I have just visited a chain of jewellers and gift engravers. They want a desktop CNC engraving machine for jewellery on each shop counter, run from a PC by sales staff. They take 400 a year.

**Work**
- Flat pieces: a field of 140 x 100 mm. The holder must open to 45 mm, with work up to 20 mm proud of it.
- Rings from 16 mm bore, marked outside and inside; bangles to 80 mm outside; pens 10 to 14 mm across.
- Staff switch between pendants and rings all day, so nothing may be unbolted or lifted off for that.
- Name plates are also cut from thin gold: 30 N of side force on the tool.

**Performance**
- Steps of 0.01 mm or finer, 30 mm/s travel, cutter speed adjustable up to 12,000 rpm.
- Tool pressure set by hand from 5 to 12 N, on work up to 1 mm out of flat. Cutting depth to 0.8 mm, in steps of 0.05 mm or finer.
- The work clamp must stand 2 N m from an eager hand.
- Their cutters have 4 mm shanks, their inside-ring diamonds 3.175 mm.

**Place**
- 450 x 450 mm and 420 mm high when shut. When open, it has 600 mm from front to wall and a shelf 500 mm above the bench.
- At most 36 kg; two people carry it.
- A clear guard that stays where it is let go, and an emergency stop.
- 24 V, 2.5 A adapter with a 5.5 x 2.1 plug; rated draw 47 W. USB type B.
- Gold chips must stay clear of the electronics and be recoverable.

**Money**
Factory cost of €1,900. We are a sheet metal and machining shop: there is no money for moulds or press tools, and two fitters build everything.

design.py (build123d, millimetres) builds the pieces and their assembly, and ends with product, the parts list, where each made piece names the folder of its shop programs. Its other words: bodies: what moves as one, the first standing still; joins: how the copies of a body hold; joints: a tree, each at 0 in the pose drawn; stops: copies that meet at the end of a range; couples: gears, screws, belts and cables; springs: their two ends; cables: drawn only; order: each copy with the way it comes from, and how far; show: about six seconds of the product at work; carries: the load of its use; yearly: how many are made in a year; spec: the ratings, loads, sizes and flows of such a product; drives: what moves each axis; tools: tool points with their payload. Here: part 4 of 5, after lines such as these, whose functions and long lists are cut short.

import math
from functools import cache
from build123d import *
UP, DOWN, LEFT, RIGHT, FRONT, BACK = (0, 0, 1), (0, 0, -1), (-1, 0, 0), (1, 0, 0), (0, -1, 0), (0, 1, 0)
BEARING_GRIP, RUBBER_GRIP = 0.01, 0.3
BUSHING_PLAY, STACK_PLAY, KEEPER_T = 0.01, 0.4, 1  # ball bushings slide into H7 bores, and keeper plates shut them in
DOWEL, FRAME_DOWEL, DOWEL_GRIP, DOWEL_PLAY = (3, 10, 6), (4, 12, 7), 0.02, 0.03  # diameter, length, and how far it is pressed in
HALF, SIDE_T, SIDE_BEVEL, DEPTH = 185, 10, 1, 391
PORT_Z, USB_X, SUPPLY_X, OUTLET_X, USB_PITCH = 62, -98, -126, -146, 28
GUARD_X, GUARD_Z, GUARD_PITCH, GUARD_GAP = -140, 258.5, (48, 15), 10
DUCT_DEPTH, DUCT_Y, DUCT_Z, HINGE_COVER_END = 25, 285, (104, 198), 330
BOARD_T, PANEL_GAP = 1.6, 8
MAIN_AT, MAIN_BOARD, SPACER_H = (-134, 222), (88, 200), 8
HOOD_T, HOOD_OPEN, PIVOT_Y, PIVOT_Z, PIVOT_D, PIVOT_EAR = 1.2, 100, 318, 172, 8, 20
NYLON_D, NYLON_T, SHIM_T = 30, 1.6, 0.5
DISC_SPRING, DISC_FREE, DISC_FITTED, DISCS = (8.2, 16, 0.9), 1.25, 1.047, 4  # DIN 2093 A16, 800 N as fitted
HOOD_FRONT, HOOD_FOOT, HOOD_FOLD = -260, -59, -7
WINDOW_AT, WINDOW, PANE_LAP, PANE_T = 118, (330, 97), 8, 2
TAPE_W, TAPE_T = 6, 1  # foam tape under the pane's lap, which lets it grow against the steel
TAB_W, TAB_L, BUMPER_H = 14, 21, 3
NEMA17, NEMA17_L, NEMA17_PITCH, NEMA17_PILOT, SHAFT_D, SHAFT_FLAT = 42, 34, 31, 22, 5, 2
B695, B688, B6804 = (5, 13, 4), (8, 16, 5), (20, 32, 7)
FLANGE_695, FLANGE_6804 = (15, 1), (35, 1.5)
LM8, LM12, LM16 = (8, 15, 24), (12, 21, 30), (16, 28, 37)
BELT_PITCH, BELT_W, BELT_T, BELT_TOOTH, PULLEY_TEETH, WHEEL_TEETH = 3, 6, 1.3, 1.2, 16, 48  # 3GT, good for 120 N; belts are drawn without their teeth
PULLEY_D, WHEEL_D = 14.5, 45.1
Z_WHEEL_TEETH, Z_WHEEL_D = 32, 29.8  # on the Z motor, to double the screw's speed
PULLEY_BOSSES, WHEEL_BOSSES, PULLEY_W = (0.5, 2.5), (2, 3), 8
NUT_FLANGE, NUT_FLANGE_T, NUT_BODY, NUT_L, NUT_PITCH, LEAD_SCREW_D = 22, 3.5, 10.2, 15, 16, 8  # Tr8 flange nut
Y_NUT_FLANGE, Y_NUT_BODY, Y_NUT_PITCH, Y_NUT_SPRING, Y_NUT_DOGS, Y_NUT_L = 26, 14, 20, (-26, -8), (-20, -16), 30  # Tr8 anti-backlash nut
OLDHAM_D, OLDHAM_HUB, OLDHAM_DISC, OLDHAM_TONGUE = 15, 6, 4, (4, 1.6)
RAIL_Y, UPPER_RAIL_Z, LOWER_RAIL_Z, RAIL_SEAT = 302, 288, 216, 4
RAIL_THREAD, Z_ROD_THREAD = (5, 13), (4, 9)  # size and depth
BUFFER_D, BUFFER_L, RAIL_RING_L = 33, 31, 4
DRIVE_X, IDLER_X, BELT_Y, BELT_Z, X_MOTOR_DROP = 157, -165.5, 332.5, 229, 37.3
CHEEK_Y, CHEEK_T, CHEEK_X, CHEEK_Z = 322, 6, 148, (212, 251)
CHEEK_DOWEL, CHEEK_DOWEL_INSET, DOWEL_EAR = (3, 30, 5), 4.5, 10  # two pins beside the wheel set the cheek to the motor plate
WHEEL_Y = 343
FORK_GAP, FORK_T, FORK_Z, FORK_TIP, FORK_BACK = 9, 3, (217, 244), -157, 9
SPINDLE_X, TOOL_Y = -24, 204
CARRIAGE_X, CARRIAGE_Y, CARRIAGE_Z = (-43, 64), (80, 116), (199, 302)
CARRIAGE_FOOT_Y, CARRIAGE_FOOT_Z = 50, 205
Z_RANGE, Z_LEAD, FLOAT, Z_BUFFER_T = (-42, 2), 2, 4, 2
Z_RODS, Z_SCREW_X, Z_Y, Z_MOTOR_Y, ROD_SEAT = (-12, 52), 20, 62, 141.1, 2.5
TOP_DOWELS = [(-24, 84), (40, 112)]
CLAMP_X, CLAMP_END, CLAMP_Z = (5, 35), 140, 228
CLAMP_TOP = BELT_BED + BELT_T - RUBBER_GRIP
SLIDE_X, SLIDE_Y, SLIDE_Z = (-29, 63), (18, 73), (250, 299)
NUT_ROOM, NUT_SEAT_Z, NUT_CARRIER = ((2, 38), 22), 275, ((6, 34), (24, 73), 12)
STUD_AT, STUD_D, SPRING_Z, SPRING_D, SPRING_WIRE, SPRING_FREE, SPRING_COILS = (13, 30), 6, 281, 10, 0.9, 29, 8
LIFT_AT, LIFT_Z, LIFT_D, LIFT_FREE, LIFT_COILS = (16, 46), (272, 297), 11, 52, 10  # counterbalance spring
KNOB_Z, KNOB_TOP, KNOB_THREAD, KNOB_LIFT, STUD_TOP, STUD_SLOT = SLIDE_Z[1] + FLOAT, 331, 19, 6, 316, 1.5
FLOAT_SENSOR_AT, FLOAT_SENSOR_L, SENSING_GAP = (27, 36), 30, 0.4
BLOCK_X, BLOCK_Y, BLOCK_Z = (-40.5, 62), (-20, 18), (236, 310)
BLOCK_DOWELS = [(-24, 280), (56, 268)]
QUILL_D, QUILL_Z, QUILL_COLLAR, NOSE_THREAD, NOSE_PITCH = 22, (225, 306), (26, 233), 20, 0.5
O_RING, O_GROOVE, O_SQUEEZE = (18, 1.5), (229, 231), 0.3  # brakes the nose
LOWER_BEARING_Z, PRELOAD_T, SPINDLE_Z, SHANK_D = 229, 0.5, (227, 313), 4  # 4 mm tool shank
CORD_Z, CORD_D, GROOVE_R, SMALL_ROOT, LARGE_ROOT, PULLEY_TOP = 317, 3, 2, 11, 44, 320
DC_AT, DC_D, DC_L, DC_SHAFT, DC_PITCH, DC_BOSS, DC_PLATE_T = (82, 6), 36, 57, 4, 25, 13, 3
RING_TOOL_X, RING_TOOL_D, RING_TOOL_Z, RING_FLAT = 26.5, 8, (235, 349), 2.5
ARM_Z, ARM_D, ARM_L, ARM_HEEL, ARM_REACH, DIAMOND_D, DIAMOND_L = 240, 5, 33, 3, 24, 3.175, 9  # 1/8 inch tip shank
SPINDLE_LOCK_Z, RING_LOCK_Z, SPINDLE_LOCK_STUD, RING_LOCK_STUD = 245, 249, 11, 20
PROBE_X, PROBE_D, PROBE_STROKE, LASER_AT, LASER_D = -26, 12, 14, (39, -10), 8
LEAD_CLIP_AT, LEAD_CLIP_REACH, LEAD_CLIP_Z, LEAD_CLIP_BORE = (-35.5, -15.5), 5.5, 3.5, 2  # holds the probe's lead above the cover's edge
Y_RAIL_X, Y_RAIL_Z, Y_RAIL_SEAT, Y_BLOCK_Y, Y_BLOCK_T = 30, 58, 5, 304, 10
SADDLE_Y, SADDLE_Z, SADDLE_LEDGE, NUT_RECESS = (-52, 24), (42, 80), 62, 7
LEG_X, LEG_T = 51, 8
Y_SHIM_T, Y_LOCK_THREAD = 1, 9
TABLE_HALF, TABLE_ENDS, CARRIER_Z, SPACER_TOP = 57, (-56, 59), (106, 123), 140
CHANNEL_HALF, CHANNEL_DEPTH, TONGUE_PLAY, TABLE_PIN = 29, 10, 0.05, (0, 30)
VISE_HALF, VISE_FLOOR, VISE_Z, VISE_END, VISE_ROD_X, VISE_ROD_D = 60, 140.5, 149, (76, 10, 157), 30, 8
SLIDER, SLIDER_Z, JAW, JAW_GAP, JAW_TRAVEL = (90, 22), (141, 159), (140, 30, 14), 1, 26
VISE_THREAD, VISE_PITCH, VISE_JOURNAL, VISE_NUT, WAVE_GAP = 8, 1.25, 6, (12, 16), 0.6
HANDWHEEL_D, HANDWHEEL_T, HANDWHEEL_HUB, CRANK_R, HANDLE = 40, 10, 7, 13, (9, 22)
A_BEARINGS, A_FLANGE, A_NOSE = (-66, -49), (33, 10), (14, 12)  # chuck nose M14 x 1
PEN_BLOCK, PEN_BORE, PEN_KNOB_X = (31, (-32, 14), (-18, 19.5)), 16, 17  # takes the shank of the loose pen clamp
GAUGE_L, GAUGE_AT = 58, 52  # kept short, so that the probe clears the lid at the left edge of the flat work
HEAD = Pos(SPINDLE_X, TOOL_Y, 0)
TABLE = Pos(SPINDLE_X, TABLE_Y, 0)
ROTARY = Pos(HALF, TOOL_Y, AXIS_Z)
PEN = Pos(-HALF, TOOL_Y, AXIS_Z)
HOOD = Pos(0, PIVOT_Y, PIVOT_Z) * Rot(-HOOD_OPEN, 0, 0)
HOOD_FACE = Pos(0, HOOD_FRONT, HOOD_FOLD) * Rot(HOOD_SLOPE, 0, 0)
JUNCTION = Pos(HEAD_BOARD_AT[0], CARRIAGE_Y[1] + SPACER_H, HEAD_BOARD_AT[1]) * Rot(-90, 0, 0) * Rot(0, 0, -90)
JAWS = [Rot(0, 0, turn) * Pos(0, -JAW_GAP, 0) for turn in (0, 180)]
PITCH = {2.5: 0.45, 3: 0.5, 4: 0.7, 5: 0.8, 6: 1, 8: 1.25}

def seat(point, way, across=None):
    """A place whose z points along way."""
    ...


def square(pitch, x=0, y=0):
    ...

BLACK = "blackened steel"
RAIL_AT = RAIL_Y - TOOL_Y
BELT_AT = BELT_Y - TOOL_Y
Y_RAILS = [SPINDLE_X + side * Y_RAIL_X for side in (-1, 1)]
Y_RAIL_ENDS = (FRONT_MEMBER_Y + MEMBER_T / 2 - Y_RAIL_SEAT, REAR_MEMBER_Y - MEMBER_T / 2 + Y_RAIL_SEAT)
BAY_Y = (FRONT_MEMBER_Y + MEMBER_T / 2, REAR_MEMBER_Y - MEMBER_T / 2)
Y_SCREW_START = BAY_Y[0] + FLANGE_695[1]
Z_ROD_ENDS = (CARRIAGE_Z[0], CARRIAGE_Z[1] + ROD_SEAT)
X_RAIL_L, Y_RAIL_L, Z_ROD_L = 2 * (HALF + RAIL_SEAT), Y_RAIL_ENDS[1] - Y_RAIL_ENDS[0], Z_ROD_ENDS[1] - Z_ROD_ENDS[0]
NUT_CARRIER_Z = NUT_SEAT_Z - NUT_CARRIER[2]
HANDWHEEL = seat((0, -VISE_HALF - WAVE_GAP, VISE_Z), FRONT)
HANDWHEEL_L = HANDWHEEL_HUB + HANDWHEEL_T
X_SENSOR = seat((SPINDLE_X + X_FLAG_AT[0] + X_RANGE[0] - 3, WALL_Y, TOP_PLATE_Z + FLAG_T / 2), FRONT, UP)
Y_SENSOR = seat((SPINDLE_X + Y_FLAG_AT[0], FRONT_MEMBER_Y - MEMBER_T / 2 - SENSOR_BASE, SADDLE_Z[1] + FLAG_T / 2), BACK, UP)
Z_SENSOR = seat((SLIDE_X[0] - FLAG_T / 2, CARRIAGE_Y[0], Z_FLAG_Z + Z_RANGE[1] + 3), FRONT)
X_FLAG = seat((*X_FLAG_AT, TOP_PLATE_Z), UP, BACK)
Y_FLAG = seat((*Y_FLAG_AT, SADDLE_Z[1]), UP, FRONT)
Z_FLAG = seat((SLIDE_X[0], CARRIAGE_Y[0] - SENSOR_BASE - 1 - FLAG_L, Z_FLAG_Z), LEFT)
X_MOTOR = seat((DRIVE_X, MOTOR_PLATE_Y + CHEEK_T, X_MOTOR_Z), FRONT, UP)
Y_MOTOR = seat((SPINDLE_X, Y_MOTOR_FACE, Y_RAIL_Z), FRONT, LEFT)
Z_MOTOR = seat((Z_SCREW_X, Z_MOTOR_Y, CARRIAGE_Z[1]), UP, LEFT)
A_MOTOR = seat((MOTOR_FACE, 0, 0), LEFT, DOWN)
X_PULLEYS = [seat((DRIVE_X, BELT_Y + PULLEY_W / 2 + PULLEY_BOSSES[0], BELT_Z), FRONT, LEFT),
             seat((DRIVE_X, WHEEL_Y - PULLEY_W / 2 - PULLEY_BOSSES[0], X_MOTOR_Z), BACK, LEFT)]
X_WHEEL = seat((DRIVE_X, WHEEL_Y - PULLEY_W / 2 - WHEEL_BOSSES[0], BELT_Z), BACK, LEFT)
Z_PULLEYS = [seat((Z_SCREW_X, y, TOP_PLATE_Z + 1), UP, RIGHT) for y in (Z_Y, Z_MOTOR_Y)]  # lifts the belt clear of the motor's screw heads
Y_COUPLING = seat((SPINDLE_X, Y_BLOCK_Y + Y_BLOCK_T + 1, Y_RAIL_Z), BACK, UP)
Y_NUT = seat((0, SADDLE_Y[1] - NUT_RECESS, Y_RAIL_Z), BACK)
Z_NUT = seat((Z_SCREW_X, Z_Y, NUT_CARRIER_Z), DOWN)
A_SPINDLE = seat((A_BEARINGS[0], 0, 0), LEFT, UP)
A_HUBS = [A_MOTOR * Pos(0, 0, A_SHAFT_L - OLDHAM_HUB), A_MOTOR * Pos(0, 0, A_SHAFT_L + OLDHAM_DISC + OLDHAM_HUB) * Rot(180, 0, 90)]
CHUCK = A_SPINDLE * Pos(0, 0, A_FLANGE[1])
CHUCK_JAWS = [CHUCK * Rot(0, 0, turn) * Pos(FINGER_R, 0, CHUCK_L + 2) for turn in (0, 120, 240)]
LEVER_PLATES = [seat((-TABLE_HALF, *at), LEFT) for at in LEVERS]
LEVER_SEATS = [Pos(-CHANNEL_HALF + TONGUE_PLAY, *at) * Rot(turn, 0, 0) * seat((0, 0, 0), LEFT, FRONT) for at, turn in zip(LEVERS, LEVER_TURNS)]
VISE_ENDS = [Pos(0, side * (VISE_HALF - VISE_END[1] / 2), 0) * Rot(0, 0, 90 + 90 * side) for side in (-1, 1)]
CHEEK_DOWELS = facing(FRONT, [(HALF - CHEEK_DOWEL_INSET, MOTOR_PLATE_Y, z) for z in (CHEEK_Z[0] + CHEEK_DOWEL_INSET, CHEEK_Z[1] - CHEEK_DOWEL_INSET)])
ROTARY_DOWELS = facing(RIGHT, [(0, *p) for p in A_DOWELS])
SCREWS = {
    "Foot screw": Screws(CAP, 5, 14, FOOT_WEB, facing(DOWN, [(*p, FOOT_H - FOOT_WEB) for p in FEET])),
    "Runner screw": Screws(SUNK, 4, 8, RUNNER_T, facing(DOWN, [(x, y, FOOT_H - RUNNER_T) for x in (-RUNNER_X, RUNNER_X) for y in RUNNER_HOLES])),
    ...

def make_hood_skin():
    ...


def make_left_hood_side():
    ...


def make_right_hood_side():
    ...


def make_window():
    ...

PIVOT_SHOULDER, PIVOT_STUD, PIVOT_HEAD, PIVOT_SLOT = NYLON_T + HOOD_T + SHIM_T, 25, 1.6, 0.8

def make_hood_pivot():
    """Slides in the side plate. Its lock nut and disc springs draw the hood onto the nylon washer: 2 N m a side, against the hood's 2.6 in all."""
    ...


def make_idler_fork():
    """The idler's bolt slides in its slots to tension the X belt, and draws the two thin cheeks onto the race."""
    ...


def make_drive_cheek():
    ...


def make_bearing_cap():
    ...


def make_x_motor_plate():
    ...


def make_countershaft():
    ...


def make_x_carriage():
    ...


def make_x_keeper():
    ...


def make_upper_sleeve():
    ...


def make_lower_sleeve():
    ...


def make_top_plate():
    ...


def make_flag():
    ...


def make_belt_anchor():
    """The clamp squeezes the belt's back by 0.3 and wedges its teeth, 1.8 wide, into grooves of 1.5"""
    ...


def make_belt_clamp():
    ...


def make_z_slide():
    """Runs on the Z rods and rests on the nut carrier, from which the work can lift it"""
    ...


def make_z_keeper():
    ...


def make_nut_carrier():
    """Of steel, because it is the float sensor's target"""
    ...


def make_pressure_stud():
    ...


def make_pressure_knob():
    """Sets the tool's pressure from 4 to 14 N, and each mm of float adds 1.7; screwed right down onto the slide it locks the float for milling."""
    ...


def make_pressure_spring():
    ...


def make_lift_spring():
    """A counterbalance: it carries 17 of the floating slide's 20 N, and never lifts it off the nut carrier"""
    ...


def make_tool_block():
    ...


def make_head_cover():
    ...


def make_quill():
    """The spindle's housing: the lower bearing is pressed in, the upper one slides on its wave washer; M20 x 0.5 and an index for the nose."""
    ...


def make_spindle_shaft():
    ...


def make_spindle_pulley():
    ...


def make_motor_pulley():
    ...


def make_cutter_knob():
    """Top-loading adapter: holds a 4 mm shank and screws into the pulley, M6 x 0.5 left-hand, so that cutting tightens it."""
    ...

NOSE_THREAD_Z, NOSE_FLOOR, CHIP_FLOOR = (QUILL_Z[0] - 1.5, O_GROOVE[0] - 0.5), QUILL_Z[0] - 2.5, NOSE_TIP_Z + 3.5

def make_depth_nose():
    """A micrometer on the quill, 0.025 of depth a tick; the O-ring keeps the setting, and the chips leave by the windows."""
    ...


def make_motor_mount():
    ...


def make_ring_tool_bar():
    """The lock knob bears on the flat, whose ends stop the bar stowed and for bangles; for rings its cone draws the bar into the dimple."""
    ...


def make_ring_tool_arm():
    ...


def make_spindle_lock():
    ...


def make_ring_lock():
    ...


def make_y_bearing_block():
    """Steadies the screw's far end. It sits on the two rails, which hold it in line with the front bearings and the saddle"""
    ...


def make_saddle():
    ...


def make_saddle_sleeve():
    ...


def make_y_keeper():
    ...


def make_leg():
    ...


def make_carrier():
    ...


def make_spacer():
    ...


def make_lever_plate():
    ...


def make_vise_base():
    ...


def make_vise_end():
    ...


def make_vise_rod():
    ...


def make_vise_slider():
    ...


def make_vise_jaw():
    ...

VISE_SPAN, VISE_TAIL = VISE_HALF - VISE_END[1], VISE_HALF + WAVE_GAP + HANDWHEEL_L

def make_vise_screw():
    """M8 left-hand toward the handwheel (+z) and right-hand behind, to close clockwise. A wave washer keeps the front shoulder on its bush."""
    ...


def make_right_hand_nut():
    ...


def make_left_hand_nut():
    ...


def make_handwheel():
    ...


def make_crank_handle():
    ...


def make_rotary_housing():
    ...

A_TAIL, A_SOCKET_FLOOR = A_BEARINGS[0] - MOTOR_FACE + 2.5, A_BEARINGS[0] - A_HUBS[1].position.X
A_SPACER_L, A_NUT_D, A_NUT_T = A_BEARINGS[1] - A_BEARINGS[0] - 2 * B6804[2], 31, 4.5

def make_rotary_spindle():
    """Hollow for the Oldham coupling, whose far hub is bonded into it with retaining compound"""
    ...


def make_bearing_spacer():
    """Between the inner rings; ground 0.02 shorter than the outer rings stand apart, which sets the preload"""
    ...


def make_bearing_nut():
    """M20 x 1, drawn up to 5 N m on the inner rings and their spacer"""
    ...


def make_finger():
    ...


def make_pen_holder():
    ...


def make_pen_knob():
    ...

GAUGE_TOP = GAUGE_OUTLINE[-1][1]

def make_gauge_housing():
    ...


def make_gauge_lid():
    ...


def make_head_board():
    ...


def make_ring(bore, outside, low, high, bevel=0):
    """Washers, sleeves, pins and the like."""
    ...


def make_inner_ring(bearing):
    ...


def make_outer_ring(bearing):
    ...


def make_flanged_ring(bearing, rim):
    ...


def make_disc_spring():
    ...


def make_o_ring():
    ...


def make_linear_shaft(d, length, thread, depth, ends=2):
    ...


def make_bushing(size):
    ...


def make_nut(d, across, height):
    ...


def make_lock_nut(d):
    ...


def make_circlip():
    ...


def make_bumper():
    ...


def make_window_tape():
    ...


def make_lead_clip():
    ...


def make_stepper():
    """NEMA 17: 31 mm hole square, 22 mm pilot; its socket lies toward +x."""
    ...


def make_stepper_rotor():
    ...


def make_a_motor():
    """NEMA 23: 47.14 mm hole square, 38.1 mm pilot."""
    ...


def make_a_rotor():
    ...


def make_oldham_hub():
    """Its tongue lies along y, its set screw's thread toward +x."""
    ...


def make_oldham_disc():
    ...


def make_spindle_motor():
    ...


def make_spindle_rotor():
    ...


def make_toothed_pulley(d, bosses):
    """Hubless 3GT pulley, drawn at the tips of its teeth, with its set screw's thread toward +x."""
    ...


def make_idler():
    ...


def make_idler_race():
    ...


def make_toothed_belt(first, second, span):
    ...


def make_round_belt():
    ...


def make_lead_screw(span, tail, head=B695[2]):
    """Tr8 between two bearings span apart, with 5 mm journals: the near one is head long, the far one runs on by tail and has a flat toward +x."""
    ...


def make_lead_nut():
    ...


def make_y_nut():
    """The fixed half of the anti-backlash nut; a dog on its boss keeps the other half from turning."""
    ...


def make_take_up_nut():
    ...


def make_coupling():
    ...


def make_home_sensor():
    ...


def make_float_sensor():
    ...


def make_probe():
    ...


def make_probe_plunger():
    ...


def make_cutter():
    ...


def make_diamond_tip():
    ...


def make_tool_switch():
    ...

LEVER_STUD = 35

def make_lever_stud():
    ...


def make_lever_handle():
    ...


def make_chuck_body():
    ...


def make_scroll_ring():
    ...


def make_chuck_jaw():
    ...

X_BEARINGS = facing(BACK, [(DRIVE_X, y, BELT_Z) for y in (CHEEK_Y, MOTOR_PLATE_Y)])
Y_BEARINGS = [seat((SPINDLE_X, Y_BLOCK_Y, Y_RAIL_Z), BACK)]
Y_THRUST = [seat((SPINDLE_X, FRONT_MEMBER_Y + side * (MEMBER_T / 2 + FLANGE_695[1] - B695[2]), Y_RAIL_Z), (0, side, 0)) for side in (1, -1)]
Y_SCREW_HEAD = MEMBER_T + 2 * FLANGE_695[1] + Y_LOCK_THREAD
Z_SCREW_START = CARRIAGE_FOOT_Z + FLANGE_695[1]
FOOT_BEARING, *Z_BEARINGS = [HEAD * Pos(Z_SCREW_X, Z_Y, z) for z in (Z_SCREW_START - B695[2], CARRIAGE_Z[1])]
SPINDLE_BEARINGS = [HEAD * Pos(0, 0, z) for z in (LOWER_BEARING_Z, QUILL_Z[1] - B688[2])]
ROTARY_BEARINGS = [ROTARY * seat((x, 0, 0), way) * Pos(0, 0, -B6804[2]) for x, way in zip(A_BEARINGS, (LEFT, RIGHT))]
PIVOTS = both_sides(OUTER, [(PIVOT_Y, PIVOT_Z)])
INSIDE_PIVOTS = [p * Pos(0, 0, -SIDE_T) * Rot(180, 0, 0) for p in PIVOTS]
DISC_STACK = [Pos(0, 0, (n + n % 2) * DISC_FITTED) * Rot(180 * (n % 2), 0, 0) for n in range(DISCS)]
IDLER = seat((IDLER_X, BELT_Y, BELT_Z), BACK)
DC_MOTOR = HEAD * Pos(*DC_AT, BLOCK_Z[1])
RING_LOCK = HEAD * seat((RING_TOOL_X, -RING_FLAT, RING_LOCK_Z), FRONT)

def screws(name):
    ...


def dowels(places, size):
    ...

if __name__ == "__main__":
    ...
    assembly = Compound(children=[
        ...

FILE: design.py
        HOOD * make_hood_skin(),  # Hood skin
        HOOD * make_left_hood_side(),  # Left hood side
        HOOD * make_right_hood_side(),  # Right hood side
        HOOD * HOOD_FACE * Pos(0, WINDOW_AT, -HOOD_T - TAPE_T) * make_window_tape(),  # Window tape
        HOOD * HOOD_FACE * Pos(0, WINDOW_AT, -HOOD_T - TAPE_T - PANE_T) * make_window(),  # Window
        *[HOOD * Pos(side * (HALF + SIDE_T / 2), HOOD_FRONT + 2 + TAB_L / 2, HOOD_FOOT) * make_bumper() for side in (-1, 1)],  # Hood bumper
        *[p * make_hood_pivot() for p in PIVOTS],  # Hood pivot
        *[p * make_ring(8.4, NYLON_D, 0, NYLON_T) for p in PIVOTS],  # Pivot washer
        *[p * Pos(0, 0, NYLON_T + HOOD_T) * make_ring(8.4, 16, 0, SHIM_T) for p in PIVOTS],  # Pivot shim
        *[p * disc * make_disc_spring() for p in INSIDE_PIVOTS for disc in DISC_STACK],  # Pivot disc spring
        *[p * Pos(0, 0, DISCS * DISC_FITTED) * make_lock_nut(PIVOT_D) for p in INSIDE_PIVOTS],  # Pivot nut

        seat((-HALF - RAIL_SEAT, RAIL_Y, UPPER_RAIL_Z), RIGHT) * make_linear_shaft(LM12[0], X_RAIL_L, *RAIL_THREAD),  # Upper rail
        seat((-HALF - RAIL_SEAT, RAIL_Y, LOWER_RAIL_Z), RIGHT) * make_linear_shaft(LM16[0], X_RAIL_L, *RAIL_THREAD),  # Lower rail
        seat((HALF, RAIL_Y, UPPER_RAIL_Z), LEFT) * make_ring(LM12[0] - RUBBER_GRIP, BUFFER_D, 0, BUFFER_L, 1),  # Rail buffer
        seat((-HALF, RAIL_Y, UPPER_RAIL_Z), RIGHT) * make_ring(LM12[0] - RUBBER_GRIP, 18, 0, RAIL_RING_L),  # Rail ring
        make_idler_fork(),  # Idler fork
        IDLER * make_idler(),  # Idler
        IDLER * make_idler_race(),  # Idler race
        IDLER * Pos(0, 0, FORK_GAP / 2 + FORK_T) * make_lock_nut(5),  # Idler nut
        make_drive_cheek(),  # Drive cheek
        seat((DRIVE_X, CHEEK_Y, BELT_Z), FRONT) * make_bearing_cap(),  # Bearing cap
        make_x_motor_plate(),  # X motor plate
        *dowels(CHEEK_DOWELS, CHEEK_DOWEL),  # Cheek dowel
        seat((DRIVE_X, CHEEK_Y, BELT_Z), BACK, LEFT) * make_countershaft(),  # Countershaft
        *[p * make_stepper() for p in (X_MOTOR, Y_MOTOR, HEAD * Z_MOTOR)],  # Stepper
        *[p * Rot(0, 0, turn) * make_stepper_rotor() for p, turn in ((X_MOTOR, 90), (Y_MOTOR, -90), (HEAD * Z_MOTOR, 180))],  # Stepper rotor
        *[p * make_toothed_pulley(PULLEY_D, PULLEY_BOSSES) for p in X_PULLEYS + [HEAD * Z_PULLEYS[0]]],  # Pulley
        HEAD * Z_PULLEYS[1] * make_toothed_pulley(Z_WHEEL_D, PULLEY_BOSSES),  # Z motor pulley
        X_WHEEL * make_toothed_pulley(WHEEL_D, WHEEL_BOSSES),  # Belt wheel
        IDLER * make_toothed_belt(PULLEY_D, PULLEY_D, DRIVE_X - IDLER_X),  # X belt
        seat((DRIVE_X, WHEEL_Y, BELT_Z), BACK, DOWN) * make_toothed_belt(WHEEL_D, PULLEY_D, X_MOTOR_DROP),  # Reduction belt
        *[p * make_outer_ring(B695) for p in X_BEARINGS + Y_BEARINGS + Z_BEARINGS],  # Shaft bearing outer
        *[p * make_inner_ring(B695) for p in X_BEARINGS + Y_BEARINGS + Z_BEARINGS],  # Shaft bearing inner
        *[p * make_home_sensor() for p in (X_SENSOR, Y_SENSOR, HEAD * Z_SENSOR)],  # Home sensor
        *[p * make_flag() for p in (HEAD * X_FLAG, TABLE * Y_FLAG, HEAD * Z_FLAG)],  # Flag

        HEAD * make_x_carriage(),  # X carriage
        *[HEAD * seat((x, RAIL_AT, UPPER_RAIL_Z), way) * make_bushing(LM12) for x, way in zip(CARRIAGE_X, (LEFT, RIGHT))],  # Bushing 12
        *[HEAD * seat((x, RAIL_AT, LOWER_RAIL_Z), way) * make_bushing(LM16) for x, way in zip(CARRIAGE_X, (LEFT, RIGHT))],  # Bushing 16
        HEAD * seat((CARRIAGE_X[0] + LM12[2] + STACK_PLAY / 2, RAIL_AT, UPPER_RAIL_Z), RIGHT) * make_upper_sleeve(),  # Upper sleeve
        HEAD * seat((CARRIAGE_X[0] + LM16[2] + STACK_PLAY / 2, RAIL_AT, LOWER_RAIL_Z), RIGHT) * make_lower_sleeve(),  # Lower sleeve
        *[HEAD * Pos(x, 0) * make_x_keeper() for x in (CARRIAGE_X[0] - KEEPER_T, CARRIAGE_X[1])],  # X keeper
        HEAD * make_top_plate(),  # Top plate
        *dowels([HEAD * Pos(*p, CARRIAGE_Z[1]) for p in TOP_DOWELS], DOWEL),  # Dowel
        *dowels([HEAD * seat((x, SLIDE_Y[0], z), FRONT) for x, z in BLOCK_DOWELS], DOWEL),  # Dowel
        *[HEAD * Pos(x, Z_Y, Z_ROD_ENDS[0]) * make_linear_shaft(LM8[0], Z_ROD_L, *Z_ROD_THREAD, ends=1) for x in Z_RODS],  # Z rod
        *[HEAD * Pos(x, Z_Y, CARRIAGE_FOOT_Z) * make_ring(LM8[0] - RUBBER_GRIP, 14, 0, Z_BUFFER_T) for x in Z_RODS],  # Z buffer
        FOOT_BEARING * make_flanged_ring(B695, FLANGE_695),  # Foot bearing outer
        FOOT_BEARING * make_inner_ring(B695),  # Foot bearing inner
        HEAD * Pos(Z_SCREW_X, Z_Y, Z_SCREW_START) * make_lead_screw(CARRIAGE_Z[1] - Z_SCREW_START, 16),  # Z screw
        HEAD * Z_NUT * make_lead_nut(),  # Z nut
        HEAD * Z_PULLEYS[0] * Pos(0, 0, PULLEY_BOSSES[0] + PULLEY_W / 2) * Rot(0, 0, 90) * make_toothed_belt(PULLEY_D, Z_WHEEL_D, Z_MOTOR_Y - Z_Y),  # Z belt
        HEAD * make_belt_anchor(),  # Belt anchor
        HEAD * Pos(sum(CLAMP_X) / 2, BELT_AT, CLAMP_TOP) * make_belt_clamp(),  # Belt clamp
        HEAD * JUNCTION * make_head_board(),  # Head board
        HEAD * make_nut_carrier(),  # Nut carrier
        HEAD * Pos(*STUD_AT, NUT_SEAT_Z) * make_pressure_stud(),  # Pressure stud
        HEAD * Pos(*STUD_AT, SPRING_Z) * make_pressure_spring(),  # Pressure spring
        HEAD * Pos(*STUD_AT, KNOB_Z) * make_pressure_knob(),  # Pressure knob
        HEAD * Pos(*LIFT_AT, LIFT_Z[0]) * make_lift_spring(),  # Lift spring
        HEAD * make_z_slide(),  # Z slide
        *[HEAD * Pos(x, Z_Y, SLIDE_Z[0] + n * LM8[2]) * make_bushing(LM8) for n in (2, 1) for x in Z_RODS],  # Bushing 8
        *[HEAD * Pos(x, Z_Y, SLIDE_Z[0] - KEEPER_T) * make_z_keeper() for x in Z_RODS],  # Z keeper
        HEAD * Pos(*FLOAT_SENSOR_AT, NUT_SEAT_Z + SENSING_GAP) * make_float_sensor(),  # Float sensor
        HEAD * Pos(*FLOAT_SENSOR_AT, SLIDE_Z[1]) * make_nut(5, 7, 2.5),  # Sensor nut
        HEAD * make_tool_block(),  # Tool block
        HEAD * make_head_cover(),  # Head cover
        HEAD * make_quill(),  # Quill
        *[p * make_outer_ring(B688) for p in SPINDLE_BEARINGS],  # Spindle bearing outer
        *[p * make_inner_ring(B688) for p in SPINDLE_BEARINGS],  # Spindle bearing inner
        SPINDLE_BEARINGS[1] * make_ring(12.6, 15.8, -PRELOAD_T, 0),  # Preload wave washer
        HEAD * make_spindle_shaft(),  # Spindle shaft
        SPINDLE_BEARINGS[0] * make_circlip(),  # Circlip
        HEAD * make_spindle_pulley(),  # Spindle pulley
        HEAD * make_cutter_knob(),  # Cutter knob
        HEAD * make_cutter(),  # Cutter
        HEAD * make_depth_nose(),  # Depth nose
        HEAD * Pos(0, 0, sum(O_GROOVE) / 2) * make_o_ring(),  # Nose O-ring
        HEAD * make_motor_mount(),  # Motor mount
        DC_MOTOR * make_spindle_motor(),  # Spindle motor
        DC_MOTOR * make_spindle_rotor(),  # Spindle rotor
        HEAD * Pos(*DC_AT) * make_motor_pulley(),  # Motor pulley
        HEAD * Pos(0, 0, CORD_Z) * Rot(0, 0, math.degrees(math.atan2(DC_AT[1], DC_AT[0]))) * make_round_belt(),  # Round belt
        HEAD * Pos(RING_TOOL_X, 0) * make_ring_tool_bar(),  # Ring tool bar

        HEAD * seat((RING_TOOL_X - ARM_HEEL, 0, ARM_Z), RIGHT, UP) * make_ring_tool_arm(),  # Ring tool arm
        HEAD * Pos(RING_TOOL_X + ARM_REACH, 0, ARM_Z + ARM_D / 2) * make_diamond_tip(),  # Diamond tip
        HEAD * seat((0, -QUILL_D / 2, SPINDLE_LOCK_Z), FRONT) * make_spindle_lock(),  # Spindle lock
        RING_LOCK * make_ring_lock(),  # Ring lock
        HEAD * Pos(PROBE_X, 0) * make_probe(),  # Probe
        HEAD * Pos(PROBE_X, 0) * make_probe_plunger(),  # Probe plunger
        HEAD * Pos(*LEAD_CLIP_AT, BLOCK_Z[1]) * make_lead_clip(),  # Lead clip
        HEAD * Pos(*LASER_AT, BLOCK_Z[0] - 1) * make_ring(0, LASER_D, 0, 26, 0.5),  # Laser pointer

        *[seat((x, Y_RAIL_ENDS[0], Y_RAIL_Z), BACK) * make_linear_shaft(LM12[0], Y_RAIL_L, *RAIL_THREAD) for x in Y_RAILS],  # Y rail
        make_y_bearing_block(),  # Y bearing block
        seat((SPINDLE_X, Y_SCREW_START, Y_RAIL_Z), BACK, UP) * make_lead_screw(Y_BLOCK_Y - Y_SCREW_START, 20, Y_SCREW_HEAD),  # Y screw
        *[p * make_flanged_ring(B695, FLANGE_695) for p in Y_THRUST],  # Y bearing outer
        *[p * make_inner_ring(B695) for p in Y_THRUST],  # Y bearing inner
        Y_THRUST[1] * Pos(0, 0, B695[2]) * make_ring(SHAFT_D + 0.1, 7, 0, Y_SHIM_T),  # Y shim
        Y_THRUST[1] * Pos(0, 0, B695[2] + Y_SHIM_T) * make_lock_nut(SHAFT_D),  # Y lock nut
        Y_COUPLING * make_coupling(),  # Y coupling
        *[seat((SPINDLE_X, y, SADDLE_Z[1] - 6), way) * make_bumper() for y, way in ((BAY_Y[0], FRONT), (Y_BLOCK_Y, BACK))],  # Y bumper
        TABLE * make_saddle(),  # Saddle
        *[TABLE * seat((x, y, Y_RAIL_Z), way) * make_bushing(LM12) for y, way in zip(SADDLE_Y, (FRONT, BACK)) for x in (-Y_RAIL_X, Y_RAIL_X)],  # Bushing 12
        *[TABLE * seat((x, SADDLE_Y[0] + LM12[2] + STACK_PLAY / 2, Y_RAIL_Z), BACK) * make_saddle_sleeve() for x in (-Y_RAIL_X, Y_RAIL_X)],  # Saddle sleeve
        *[TABLE * Pos(0, y) * make_y_keeper() for y in (SADDLE_Y[0], SADDLE_Y[1] + KEEPER_T)],  # Y keeper
        TABLE * Y_NUT * make_y_nut(),  # Y nut
        TABLE * Y_NUT * make_ring(NUT_BODY + 0.3, Y_NUT_BODY - 0.3, *Y_NUT_SPRING),  # Y nut spring
        TABLE * Y_NUT * make_take_up_nut(),  # Y take-up nut
        *[TABLE * Pos(x, 0) * make_leg() for x in (-LEG_X, LEG_X)],  # Leg
        TABLE * make_carrier(),  # Carrier
        TABLE * make_spacer(),  # Spacer
        *[TABLE * Pos(TABLE_PIN[0], side * TABLE_PIN[1], top - CHANNEL_DEPTH - 7) * make_ring(0, 6, 0, 12, 0.6) for side, top in ((1, CARRIER_Z[1]), (-1, SPACER_TOP))],  # Locating pin
        *[TABLE * p * make_lever_plate() for p in LEVER_PLATES],  # Lever plate
        *[TABLE * p * make_lever_stud() for p in LEVER_SEATS],  # Lever stud
        *[TABLE * p * make_lever_handle() for p in LEVER_SEATS],  # Lever handle
        TABLE * make_vise_base(),  # Vise base
        *[TABLE * p * make_vise_end() for p in VISE_ENDS],  # Vise end
        *[TABLE * p * seat((0, -VISE_END[1] / 2, VISE_Z), BACK) * make_ring(VISE_JOURNAL, VISE_JOURNAL + 2, 0, VISE_END[1]) for p in VISE_ENDS],  # Vise bush
        *[TABLE * seat((x, -VISE_HALF, VISE_Z), BACK) * make_vise_rod() for x in (-VISE_ROD_X, VISE_ROD_X)],  # Vise rod
        *[TABLE * p * make_vise_slider() for p in JAWS],  # Vise slider
        *[TABLE * p * make_vise_jaw() for p in JAWS],  # Vise jaw
        TABLE * JAWS[1] * seat((0, -SLIDER[1], VISE_Z), BACK) * make_right_hand_nut(),  # Right hand nut
        TABLE * JAWS[0] * seat((0, -SLIDER[1], VISE_Z), BACK) * make_left_hand_nut(),  # Left hand nut
        TABLE * seat((0, 0, VISE_Z), FRONT) * make_vise_screw(),  # Vise screw
        TABLE * HANDWHEEL * make_handwheel(),  # Handwheel
        TABLE * HANDWHEEL * Pos(0, 0, -WAVE_GAP / 2 - 0.25) * make_ring(6.4, 12, 0, 0.5),  # Vise wave washer
        TABLE * HANDWHEEL * Pos(CRANK_R, 0, HANDWHEEL_L) * make_crank_handle(),  # Crank handle

        ROTARY * make_rotary_housing(),  # Rotary housing
        *dowels([ROTARY * p for p in ROTARY_DOWELS], DOWEL),  # Dowel
        ROTARY * A_MOTOR * make_a_motor(),  # A motor
        ROTARY * A_MOTOR * make_a_rotor(),  # A rotor
        *[ROTARY * p * make_oldham_hub() for p in A_HUBS],  # A coupling hub
        ROTARY * A_HUBS[0] * Pos(0, 0, OLDHAM_HUB) * make_oldham_disc(),  # A coupling disc
        *[p * make_flanged_ring(B6804, FLANGE_6804) for p in ROTARY_BEARINGS],  # Rotary bearing outer
        *[p * make_inner_ring(B6804) for p in ROTARY_BEARINGS],  # Rotary bearing inner
        ROTARY * A_SPINDLE * make_rotary_spindle(),  # Rotary spindle
        ROTARY_BEARINGS[1] * Pos(0, 0, -A_SPACER_L) * make_bearing_spacer(),  # Bearing spacer
        ROTARY_BEARINGS[1] * Pos(0, 0, B6804[2]) * make_bearing_nut(),  # Bearing nut
        ROTARY * CHUCK * make_chuck_body(),  # Chuck body
        ROTARY * CHUCK * make_scroll_ring(),  # Scroll ring
        *[ROTARY * p * make_chuck_jaw() for p in CHUCK_JAWS],  # Chuck jaw
        *[ROTARY * p * make_finger() for p in CHUCK_JAWS],  # Finger
        PEN * make_pen_holder(),  # Pen holder
        PEN * seat((PEN_KNOB_X, -PEN_BORE / 2 + 1, 0), FRONT) * make_pen_knob(),  # Pen knob
        PEN * make_gauge_housing(),  # Gauge housing
        PEN * make_gauge_lid(),  # Gauge lid
        PEN * Pos(GAUGE_AT, 0, GAUGE_TOP) * make_tool_switch(),  # Tool length switch

        *screws("Foot screw"),  # Foot screw
        *screws("Runner screw"),  # Runner screw
        *screws("Member foot screw"),  # Member foot screw
        *screws("Side foot screw"),  # Side foot screw
        *screws("Member end screw"),  # Member end screw
        *screws("Y rail screw"),  # Y rail screw
        *screws("Y block screw"),  # Y block screw
        *screws("Y motor screw"),  # Y motor screw
        *screws("Y coupling screw"),  # Y coupling screw
        *screws("Y sensor screw"),  # Y sensor screw
        *screws("Chip guard screw"),  # Chip guard screw
        *screws("Main board screw"),  # Main board screw
        *screws("Deck screw"),  # Deck screw
        *screws("Rear deck screw"),  # Rear deck screw
        *screws("Skirt screw"),  # Skirt screw
        *screws("USB screw"),  # USB screw
        *screws("Key board screw"),  # Key board screw
        *screws("Display screw"),  # Display screw
        *screws("X rail screw"),  # X rail screw
        *screws("Fork screw"),  # Fork screw
        *screws("Idler screw"),  # Idler screw
        *screws("Cheek screw"),  # Cheek screw
        *screws("Motor plate screw"),  # Motor plate screw
        *screws("Bearing cap screw"),  # Bearing cap screw
        *screws("X motor screw"),  # X motor screw
        *screws("X pulley screw"),  # X pulley screw
        *screws("Wall screw"),  # Wall screw
        *screws("X sensor screw"),  # X sensor screw
        *screws("Guard screw"),  # Guard screw
        *screws("Wall clamp screw"),  # Wall clamp screw
        *screws("Duct screw"),  # Duct screw
        *screws("Top cover screw"),  # Top cover screw
        *screws("Back cover screw"),  # Back cover screw
        *screws("Hood stop"),  # Hood stop
        *screws("X keeper screw"),  # X keeper screw
        *screws("Z keeper screw"),  # Z keeper screw
        *screws("Head clamp screw"),  # Head clamp screw
        *screws("Lead clip screw"),  # Lead clip screw
        *screws("Top plate screw"),  # Top plate screw
        *screws("Z rod screw"),  # Z rod screw
        *screws("Z motor screw"),  # Z motor screw
        *screws("Z pulley screw"),  # Z pulley screw
        *screws("Z sensor screw"),  # Z sensor screw
        *screws("X flag screw"),  # X flag screw
        *screws("Z flag screw"),  # Z flag screw
        *screws("Belt anchor screw"),  # Belt anchor screw
        *screws("Belt clamp screw"),  # Belt clamp screw
        *screws("Head board screw"),  # Head board screw
        *screws("Z nut screw"),  # Z nut screw
        *screws("Tool block screw"),  # Tool block screw
        *screws("Probe screw"),  # Probe screw
        *screws("Laser screw"),  # Laser screw
        *screws("Motor mount screw"),  # Motor mount screw
        *screws("Spindle motor screw"),  # Spindle motor screw
        *screws("Motor pulley screw"),  # Motor pulley screw
        *screws("Spindle pulley screw"),  # Spindle pulley screw
        *screws("Cutter screw"),  # Cutter screw
        *screws("Diamond screw"),  # Diamond screw
        *screws("Head cover screw"),  # Head cover screw
        *screws("Y nut screw"),  # Y nut screw
        *screws("Y keeper screw"),  # Y keeper screw
        *screws("Leg screw"),  # Leg screw
        *screws("Y flag screw"),  # Y flag screw
        *screws("Carrier screw"),  # Carrier screw
        *screws("Lever plate screw"),  # Lever plate screw
        *screws("Vise end screw"),  # Vise end screw
        *screws("Vise rod screw"),  # Vise rod screw
        *screws("Jaw screw"),  # Jaw screw
        *screws("Handwheel screw"),  # Handwheel screw
        *screws("Handle screw"),  # Handle screw
        *screws("Rotary screw"),  # Rotary screw
        *screws("A motor screw"),  # A motor screw
        *screws("A spindle screw"),  # A spindle screw
        *screws("Pen holder screw"),  # Pen holder screw
        *screws("Gauge screw"),  # Gauge screw
        *screws("Gauge lid screw"),  # Gauge lid screw
    ])


# ---- Product

def each(name, *numbers):
    """Copies by number; all of a set of screws if no number is given."""
    return [f"{name}-{n}" for n in numbers or range(1, len(SCREWS[name].seats) + 1)]


def first(name, count):
    return each(name, *range(1, count + 1))


def one(*names):
    return [f"{name}-1" for name in names]


def every(*names):
    return [copy for name in names for copy in each(name)]


def at(place, *point):
    return [round(v, 3) for v in (place * Pos(*point)).position]


def along(place, way=UP):
    return [round(v, 4) for v in (place * Pos(*way)).position - place.position]


def put(copies, way, travel=40):
    return {"put": copies, "from": list(way), "travel": travel}


def wound(name):
    return {"put": one(name), "in_place": "wound"}


def drive_in(name, *numbers):
    """One step for each direction from which these screws come."""
    screw, steps = SCREWS[name], {}
    for n in numbers or range(1, len(screw.seats) + 1):
        steps.setdefault(tuple(along(screw.frame * screw.seats[n - 1])), []).append(f"{name}-{n}")
    return [put(copies, way, screw.length + 8) for way, copies in steps.items()]


def group(name, *steps):
    return {"group": name, "steps": [{"put": steps[0]}, *steps[1:]]}


def bearing(name, n=1):
    return each(f"{name} bearing outer", n) + each(f"{name} bearing inner", n)


def stepper(n):
    return each("Stepper", n) + each("Stepper rotor", n)


def press_dowels(left, right, *below):
    return put(each("Frame dowel", left), LEFT), put(each("Frame dowel", right), RIGHT), put(each("Frame dowel", *below), DOWN)


def pairs(copies, others, how):
    return [[a, b, how] for a, b in zip(copies, others * len(copies) if len(others) == 1 else others)]


def thread(d, pitch, start, end, male=False):
    return {"male": male, "d": d, "pitch": pitch, "from": list(start), "to": list(end)}


def bought(name, finish, material, grams, *threads, **more):
    return {"bought": name, "finish": finish, "material": material, "grams": grams, **({"threads": list(threads)} if threads else {}), **more}


def linear_shaft(d, length, size, depth, ends=2):
    """A catalogue shaft, sold cut to length and tapped."""
    threads = [thread(size, PITCH[size], (0, 0, z), (0, 0, abs(z - depth))) for z in (length, 0)[:ends]]
    return bought(f"linear shaft {d} h6 x {length:g}, hardened to 60 HRC and ground, tapped M{size}", "chrome", STEEL, round(0.00617 * d * d * length), *threads)


GREY, BLUE, ANODISED, STEEL = "#c6c7c6 paint", "#4a55a2 paint", "black anodised", "steel"
ALUMINIUM, SHEET_STEEL, PLATE_STEEL, SHAFTING, STAINLESS, FREE_STEEL = ("aluminium 6061-T6", "steel DC01", "mild steel S235", "hardened shaft steel",
                                                                       "stainless steel 303", "free-cutting steel 11SMnPb30")
ALLOY_STEEL = "alloy steel 42CrMo4"
MADE = {
    (PLATE_STEEL, GREY): ["Base plate", "Board tray", "Runner"],
    (PLATE_STEEL, "zinc steel"): ["Front member", "Rear member"],
    (PLATE_STEEL, BLACK): ["Belt clamp", "Nut carrier"],
    (ALLOY_STEEL, "zinc steel"): ["Lever plate"],
    (ALLOY_STEEL, "chrome"): ["Finger"],
    (ALUMINIUM, GREY): ["Left side", "Right side"],
    (SHEET_STEEL, GREY): ["Deck", "Rear panel", "Gantry wall", "Top cover", "Back cover", "Cable duct", "Hinge cover"],
    (SHEET_STEEL, BLUE): ["Hood skin", "Left hood side", "Right hood side", "Head cover"],
    (SHEET_STEEL, "zinc steel"): ["Harness guard", "Gauge lid", "Chip guard"],
    (SHEET_STEEL, BLACK): ["Flag", "Bearing cap", "X keeper", "Y keeper", "Z keeper"],
    ("PET", "#7585c6 plastic"): ["Overlay"],
    ("PC", "clear"): ["Window"],
    (SHAFTING, "chrome"): ["Vise rod"],
    ("steel C45", STEEL): ["Countershaft", "Spindle shaft", "Bearing spacer"],
    ("steel C45", BLACK): ["Ring tool bar", "Ring tool arm"],
    (ALUMINIUM, ANODISED): ["Idler fork", "Drive cheek", "X motor plate", "X carriage", "Top plate", "Belt anchor", "Z slide", "Pressure knob", "Tool block",
                            "Motor mount", "Y bearing block", "Saddle", "Leg", "Carrier", "Spacer", "Vise base", "Vise end", "Vise slider", "Vise jaw", "Handwheel",
                            "Crank handle", "Rotary housing", "Pen holder", "Gauge housing"],
    (ALUMINIUM, "aluminium"): ["Motor pulley", "Upper sleeve", "Lower sleeve", "Saddle sleeve"],
    (STAINLESS, "stainless steel"): ["Hood pivot", "Pressure stud", "Quill", "Cutter knob", "Depth nose", "Vise screw", "Rotary spindle"],
    (FREE_STEEL, BLACK): ["Spindle lock", "Ring lock", "Bearing nut", "Pen knob"],
    (FREE_STEEL, "zinc steel"): ["Spindle pulley"],
    ("brass C360", "brass"): ["Right hand nut", "Left hand nut"],
    ("spring steel", STEEL): ["Pressure spring", "Lift spring"],
    ("FR4", "green plastic"): ["Main board", "Key board", "Head board"],
}
PIECES = {name: {"folder": name.lower().replace(" ", "_"), "material": material, "finish": finish} for (material, finish), names in MADE.items() for name in names}
for name, threads in {
    "Quill": [thread(NOSE_THREAD, NOSE_PITCH, (0, 0, QUILL_Z[0]), (0, 0, O_GROOVE[0]), True)],
    "Depth nose": [thread(NOSE_THREAD, NOSE_PITCH, (0, 0, NOSE_THREAD_Z[1]), (0, 0, NOSE_THREAD_Z[0]))],
    "Z slide": [thread(5, 0.5, (*FLOAT_SENSOR_AT, NUT_SEAT_Z + 10), (*FLOAT_SENSOR_AT, NUT_SEAT_Z))],
    "Cutter knob": [thread(6, 0.5, (0, 0, PULLEY_TOP - 6), (0, 0, PULLEY_TOP - 1.1), True)],
    "Spindle pulley": [thread(6, 0.5, (0, 0, PULLEY_TOP), (0, 0, SPINDLE_Z[1] + 0.5))],
    "Pressure stud": [thread(4, 0.7, (0, 0, -9), (0, 0, -1.5), True), thread(6, 1, (0, 0, STUD_TOP - NUT_SEAT_Z), (0, 0, SLIDE_Z[1] - NUT_SEAT_Z - 1), True)],
    "Nut carrier": [thread(4, 0.7, (*STUD_AT, NUT_SEAT_Z), (*STUD_AT, NUT_CARRIER_Z))],
    "Pressure knob": [thread(6, 1, (0, 0, 0), (0, 0, KNOB_THREAD))],
    "Spindle lock": [thread(4, 0.7, (0, 0, 2), (0, 0, SPINDLE_LOCK_STUD - 1.5), True)],
    "Ring lock": [thread(4, 0.7, (0, 0, 2), (0, 0, RING_LOCK_STUD - 1.5), True)],
    "Tool block": [thread(4, 0.7, (x, BLOCK_Y[0], z), (x, y, z)) for x, y, z in ((0, -QUILL_D / 2, SPINDLE_LOCK_Z), (RING_TOOL_X, -RING_TOOL_D / 2, RING_LOCK_Z))],
    "Vise screw": [thread(VISE_THREAD, VISE_PITCH, (0, 0, side * VISE_SPAN), (0, 0, side * 2), True) for side in (-1, 1)],
    "Right hand nut": [thread(VISE_THREAD, VISE_PITCH, (0, 0, 0), (0, 0, VISE_NUT[1]))],
    "Left hand nut": [thread(VISE_THREAD, VISE_PITCH, (0, 0, 0), (0, 0, VISE_NUT[1]))],
    "Rotary spindle": [thread(B6804[0], 1, (0, 0, A_TAIL), (0, 0, A_TAIL + 5), True), thread(A_NOSE[0], 1, (0, 0, A_FLANGE[1] + A_NOSE[1]), (0, 0, A_FLANGE[1] + 2), True)],
    "Bearing nut": [thread(B6804[0], 1, (0, 0, 0), (0, 0, A_NUT_T))],
    "Hood pivot": [thread(PIVOT_D, PITCH[PIVOT_D], (0, 0, -PIVOT_STUD), (0, 0, -SIDE_T - 1), True)],
    "Pen knob": [thread(6, 1, (0, 0, 0), (0, 0, 24), True)],
    "Pen holder": [thread(6, 1, (PEN_KNOB_X, PEN_BLOCK[1][0], 0), (PEN_KNOB_X, -PEN_BORE / 2, 0))],
}.items():
    PIECES[name]["threads"] = threads

STEPPER = "stepper motor NEMA 17 x 34, 1.8 deg, 0.26 N m, 1 A, 24 V 4 W"
A_STEPPER = "stepper motor NEMA 23 x 41, 0.9 deg, 0.55 N m, 1 A, 24 V 5 W"
DC = "DC motor 36 x 57, 24 V 27 W, 4800 rpm"
CHUCK_NAME = "lever scroll chuck 62 mm, three jaws, M14 x 1"
Y_SET, Z_SET = "lead screw Tr8 x 8 with machined ends and anti-backlash nut, preload 60 N", "lead screw Tr8 x 2 with machined ends and flange nut"
OLDHAM_NAME, F695 = "Oldham coupling 15 x 16, bores 6.35, 1.6 N m", "flanged ball bearing F695 ZZ"
STOP_NAME, POT_NAME, ROCKER_NAME = "emergency stop switch 22 mm, latching, 1 NC, 24 V 5 A", "potentiometer 16 mm, 10k", "snap-in rocker switch 13 x 27, 24 V 6 A"
PROBE_NAME, LEVER_NAME, IDLER_NAME = "solenoid height probe 12 mm with contact, 24 V 3 W", "adjustable clamping lever M5 x 35", "3GT idler 16 teeth with ball bearings, bore 5"
KEY_NAME = "tactile key switch 6 x 6 with round cap"
PIECES |= {name: {"bought": s.article, "finish": s.finish} for name, s in SCREWS.items()}
PIECES |= {name: {"bought": standard} for name, standard in {
    "Clinch nut M3": "CLINCH M3", "Clinch nut M4": "CLINCH M4", "Console standoff": f"STANDOFF M3x{PANEL_GAP}", "Guard standoff": f"STANDOFF M3x{GUARD_GAP}",
    "Duct standoff": f"STANDOFF M3x{DUCT_DEPTH}", "Y bumper": "FOOT 10x3", "Vise wave washer": "DIN137 M6", "Nose O-ring": "ORING 18x1.5",
    "Pivot nut": "ISO7040 M8", "Idler nut": "ISO7040 M5", "Y lock nut": "ISO7040 M5", "Jack": "JACK 5.5x2.1", "Jack nut": "ISO4035 M8x1",
    "Dowel": "ISO2338 3x10", "Frame dowel": "ISO2338 4x12", "Cheek dowel": "ISO2338 3x30", "Locating pin": "ISO2338 6x12",
    "Shaft bearing outer": "BEARING 695", "Shaft bearing inner": "BEARING 695", "Spindle bearing outer": "BEARING 688", "Spindle bearing inner": "BEARING 688"}.items()}
PIECES |= {
    "Hood bumper": {"bought": "FOOT 10x3", "finish": "clear"},
    "Pivot washer": bought(f"nylon friction washer 8.4 x {NYLON_D} x {NYLON_T}", "white plastic", "PA6", 1.2),
    "Pivot shim": bought(f"nylon washer 8.4 x 16 x {SHIM_T}", "white plastic", "PA6", 0.1),
    "Pivot disc spring": bought(f"disc spring DIN 2093 A16, 8.2 x 16 x 0.9, free height {DISC_FREE}", BLACK, "spring steel", 1),
    "Foot": bought("rubber equipment foot 35 x 19 with steel washer", "black rubber", "rubber", 18),
    "Grommet": bought("rubber grommet for a 10 mm hole", "black rubber", "rubber", 1),
    "Ribbon grommet": bought("oblong rubber grommet for a 10 x 28 slot", "black rubber", "rubber", 1),
    "Edge strip": bought("self-adhesive rubber edge strip, L section 2 x 8.5, 14 long", "black rubber", "rubber", 0.1),
    "Window tape": bought(f"clear acrylic foam tape {TAPE_W} x {TAPE_T}, adhesive on both sides, 0.9 m", "clear", "foam", 5),
    "Ribbon clamp": bought("flat cable clamp 21 mm with rubber pad, screw mount", "black plastic", "PA6", 2.5),
    "Lead clip": bought("stand-off P-clip for a 2 mm cable", "white plastic", "PA6", 0.1),
    "Cable clip": bought("self-adhesive cable clip 4 mm", "white plastic", "PA6", 0.7),
    "Outlet jack": bought("insulated DC panel socket 3.5 x 1.35, too small for the adapter's plug", "black plastic", "PA6", 2, thread(8, 1, (0, 0, 0), (0, 0, -8), True)),
    "Lamp": bought("LED bar 300 mm, 24 V 3 W, self-adhesive", "white plastic", "aluminium", 25),
    "Stop legend": bought("emergency stop legend disc 50 mm", "#d9b52c plastic", "ABS", 2),
    "Stop switch": bought(STOP_NAME, "black plastic", "PA6", 22, thread(22, 1, (0, 0, 0), (0, 0, -14), True)),
    "Stop button": bought(STOP_NAME, "#c8323a plastic", "PA6", 12),
    "Stop ring nut": bought("panel nut M22 x 1", "black plastic", "PA6", 2, thread(22, 1, (0, 0, 0), (0, 0, 5))),
    "Potentiometer": bought(POT_NAME, "zinc steel", STEEL, 7, thread(7, 0.75, (0, 0, 0), (0, 0, 6), True)),
    "Potentiometer shaft": bought(POT_NAME, "aluminium", "aluminium", 2),
    "Potentiometer nut": bought("panel nut M7 x 0.75", "zinc steel", STEEL, 1, thread(7, 0.75, (0, 0, 0), (0, 0, 2))),
    "Speed knob": bought("skirted push-on knob 28 mm for a 6 mm D shaft", "black plastic", "ABS", 6),
    "Power switch": bought(ROCKER_NAME, "#1d2140 plastic", "PA6", 5),
    "Power rocker": bought(ROCKER_NAME, "#1c9a48 plastic", "PC", 1),
    "Display": bought("graphic LCD module 128 x 64, SPI, 5 V 0.3 W", "#d2e8f8 plastic", "glass", 36),
    "Key": bought(KEY_NAME, "#dcdfee plastic", "ABS", 0.6),
    "Halt key": bought(KEY_NAME, "#c8424e plastic", "ABS", 0.6),
    "Board spacer": bought("hexagon spacer M3 x 8, male and female", "brass", "brass", 1.6, thread(3, 0.5, (0, 0, 0), (0, 0, -5), True), thread(3, 0.5, (0, 0, SPACER_H), (0, 0, SPACER_H - 6))),
    "USB socket": bought("USB type B panel socket with lead", "black plastic", "PVC", 12, *[thread(3, 0.5, (x, 0, 0), (x, 0, -6)) for x in (-USB_PITCH / 2, USB_PITCH / 2)]),
    "Rail buffer": bought("rubber buffer sleeve 12 x 33 x 31", "black rubber", "rubber", 28),
    "Rail ring": bought("rubber buffer ring 12 x 18 x 4", "black rubber", "rubber", 1),
    "Foot bearing outer": bought(F695, STEEL, STEEL, 2),
    "Foot bearing inner": bought(F695, STEEL, STEEL, 0.7),
    "Y bearing outer": bought(F695, STEEL, STEEL, 2),
    "Y bearing inner": bought(F695, STEEL, STEEL, 0.7),
    "Y shim": bought("spacer ring 5 x 7 x 1", STEEL, STEEL, 0.1),
    "Rotary bearing outer": bought("flanged ball bearing F6804 ZZ", STEEL, STEEL, 13),
    "Rotary bearing inner": bought("flanged ball bearing F6804 ZZ", STEEL, STEEL, 7),
    "Z buffer": bought("rubber buffer washer 8 x 14 x 2", "black rubber", "rubber", 0.2),
    "Idler": bought(IDLER_NAME, "aluminium", "aluminium", 5),
    "Idler race": bought(IDLER_NAME, STEEL, STEEL, 2),
    "Stepper": bought(STEPPER, "black paint", STEEL, 160, *[thread(3, 0.5, (*p, 0), (*p, -5)) for p in square(NEMA17_PITCH)]),
    "Stepper rotor": bought(STEPPER, STEEL, STEEL, 60),
    "Pulley": bought(f"3GT pulley {PULLEY_TEETH} teeth, bore {SHAFT_D}", "aluminium", "aluminium", 4, thread(3, 0.5, *[(r, 0, PULLEY_BOSSES[0] + PULLEY_W / 2) for r in (PULLEY_D / 2, SHAFT_D / 2)])),
    "Belt wheel": bought(f"3GT pulley {WHEEL_TEETH} teeth, bore {SHAFT_D}", "aluminium", "aluminium", 36, thread(3, 0.5, *[(r, 0, WHEEL_BOSSES[0] + PULLEY_W / 2) for r in (WHEEL_D / 2, SHAFT_D / 2)])),
    "Z motor pulley": bought(f"3GT pulley {Z_WHEEL_TEETH} teeth, bore {SHAFT_D}", "aluminium", "aluminium", 15, thread(3, 0.5, *[(r, 0, PULLEY_BOSSES[0] + PULLEY_W / 2) for r in (Z_WHEEL_D / 2, SHAFT_D / 2)])),
    "X belt": bought("toothed belt 3GT x 6, 693 long", "black rubber", "rubber", 10),
    "Reduction belt": bought("toothed belt 3GT x 6, 177 long", "black rubber", "rubber", 2),
    "Z belt": bought("toothed belt 3GT x 6, 231 long", "black rubber", "rubber", 3),
    "Round belt": bought("round silicone belt 3 x 60", "#b3242c rubber", "silicone", 2),
    "Home sensor": bought("slotted optical sensor, 4 mm gap, 5 V 20 mA", "black plastic", "PC", 2),
    "Float sensor": bought("inductive proximity sensor M5 x 30, 0.8 mm on steel, 5 V 10 mA", STEEL, STEEL, 4, thread(5, 0.5, (0, 0, 0), (0, 0, FLOAT_SENSOR_L - 1), True)),
    "Sensor nut": bought("panel nut M5 x 0.5", "zinc steel", STEEL, 0.5, thread(5, 0.5, (0, 0, 0), (0, 0, 2.5))),
    "Tool length switch": bought("tool setter plunger switch M6, 5 V", STEEL, STEEL, 2, thread(6, 1, (0, 0, 0), (0, 0, -7), True)),
    "Upper rail": linear_shaft(LM12[0], X_RAIL_L, *RAIL_THREAD),
    "Lower rail": linear_shaft(LM16[0], X_RAIL_L, *RAIL_THREAD),
    "Y rail": linear_shaft(LM12[0], Y_RAIL_L, *RAIL_THREAD),
    "Z rod": linear_shaft(LM8[0], Z_ROD_L, *Z_ROD_THREAD, ends=1),
    "Bushing 8": bought("linear ball bushing LM8", STEEL, STEEL, 13),  # without seals, whose drag would spoil the float
    "Bushing 12": bought("sealed linear ball bushing LM12UU", STEEL, STEEL, 32),
    "Bushing 16": bought("sealed linear ball bushing LM16UU", STEEL, STEEL, 69),
    "Z screw": bought(Z_SET, "stainless steel", STEEL, 32),
    "Z nut": bought(Z_SET, "brass", "bronze", 12),
    "Y screw": bought(Y_SET, "stainless steel", STEEL, 74, thread(SHAFT_D, PITCH[SHAFT_D], (0, 0, -Y_SCREW_HEAD), (0, 0, Y_LOCK_THREAD - Y_SCREW_HEAD), True)),
    "Y nut": bought(Y_SET, "brass", "bronze", 24),
    "Y nut spring": bought(Y_SET, STEEL, "spring steel", 3),
    "Y take-up nut": bought(Y_SET, "brass", "bronze", 6),
    "Y coupling": bought("beam coupling 16 x 24, bores 5", "aluminium", "aluminium", 10, *[thread(3, 0.5, (8, 0, z), (SHAFT_D / 2, 0, z)) for z in (5, 19)]),
    "Preload wave washer": bought("bearing preload wave washer 12.6 x 15.8", STEEL, "spring steel", 0.1),
    "Circlip": bought("circlip DIN 471 for an 8 mm shaft", BLACK, "spring steel", 0.2, flexible=True),
    "Cutter": bought("carbide engraving cutter, 4 mm shank, 0.6 mm tip", STEEL, "carbide", 16),
    "Diamond tip": bought("diamond drag tip 3.175 x 9", STEEL, STEEL, 0.5),
    "Spindle motor": bought(DC, "zinc steel", STEEL, 150, *[thread(3, 0.5, (0, y, 0), (0, y, -4.5)) for y in (-DC_PITCH / 2, DC_PITCH / 2)]),
    "Spindle rotor": bought(DC, STEEL, STEEL, 75),
    "Probe": bought(PROBE_NAME, BLACK, STEEL, 50),
    "Probe plunger": bought(PROBE_NAME, "brass", "brass", 20),
    "Laser pointer": bought("laser pointer module 8 x 26, 5 V 1 mW", "black paint", "aluminium", 4),
    "Lever stud": bought(LEVER_NAME, BLACK, STEEL, 11, thread(5, 0.8, (0, 0, 0), (0, 0, LEVER_STUD), True)),
    "Lever handle": bought(LEVER_NAME, "#b32a30 paint", "zinc", 22),
    "Vise bush": bought("sintered bronze bush 6 x 8 x 10", "bronze", "bronze", 1.5),
    "A motor": bought(A_STEPPER, "black paint", STEEL, 330),
    "A rotor": bought(A_STEPPER, STEEL, STEEL, 130),
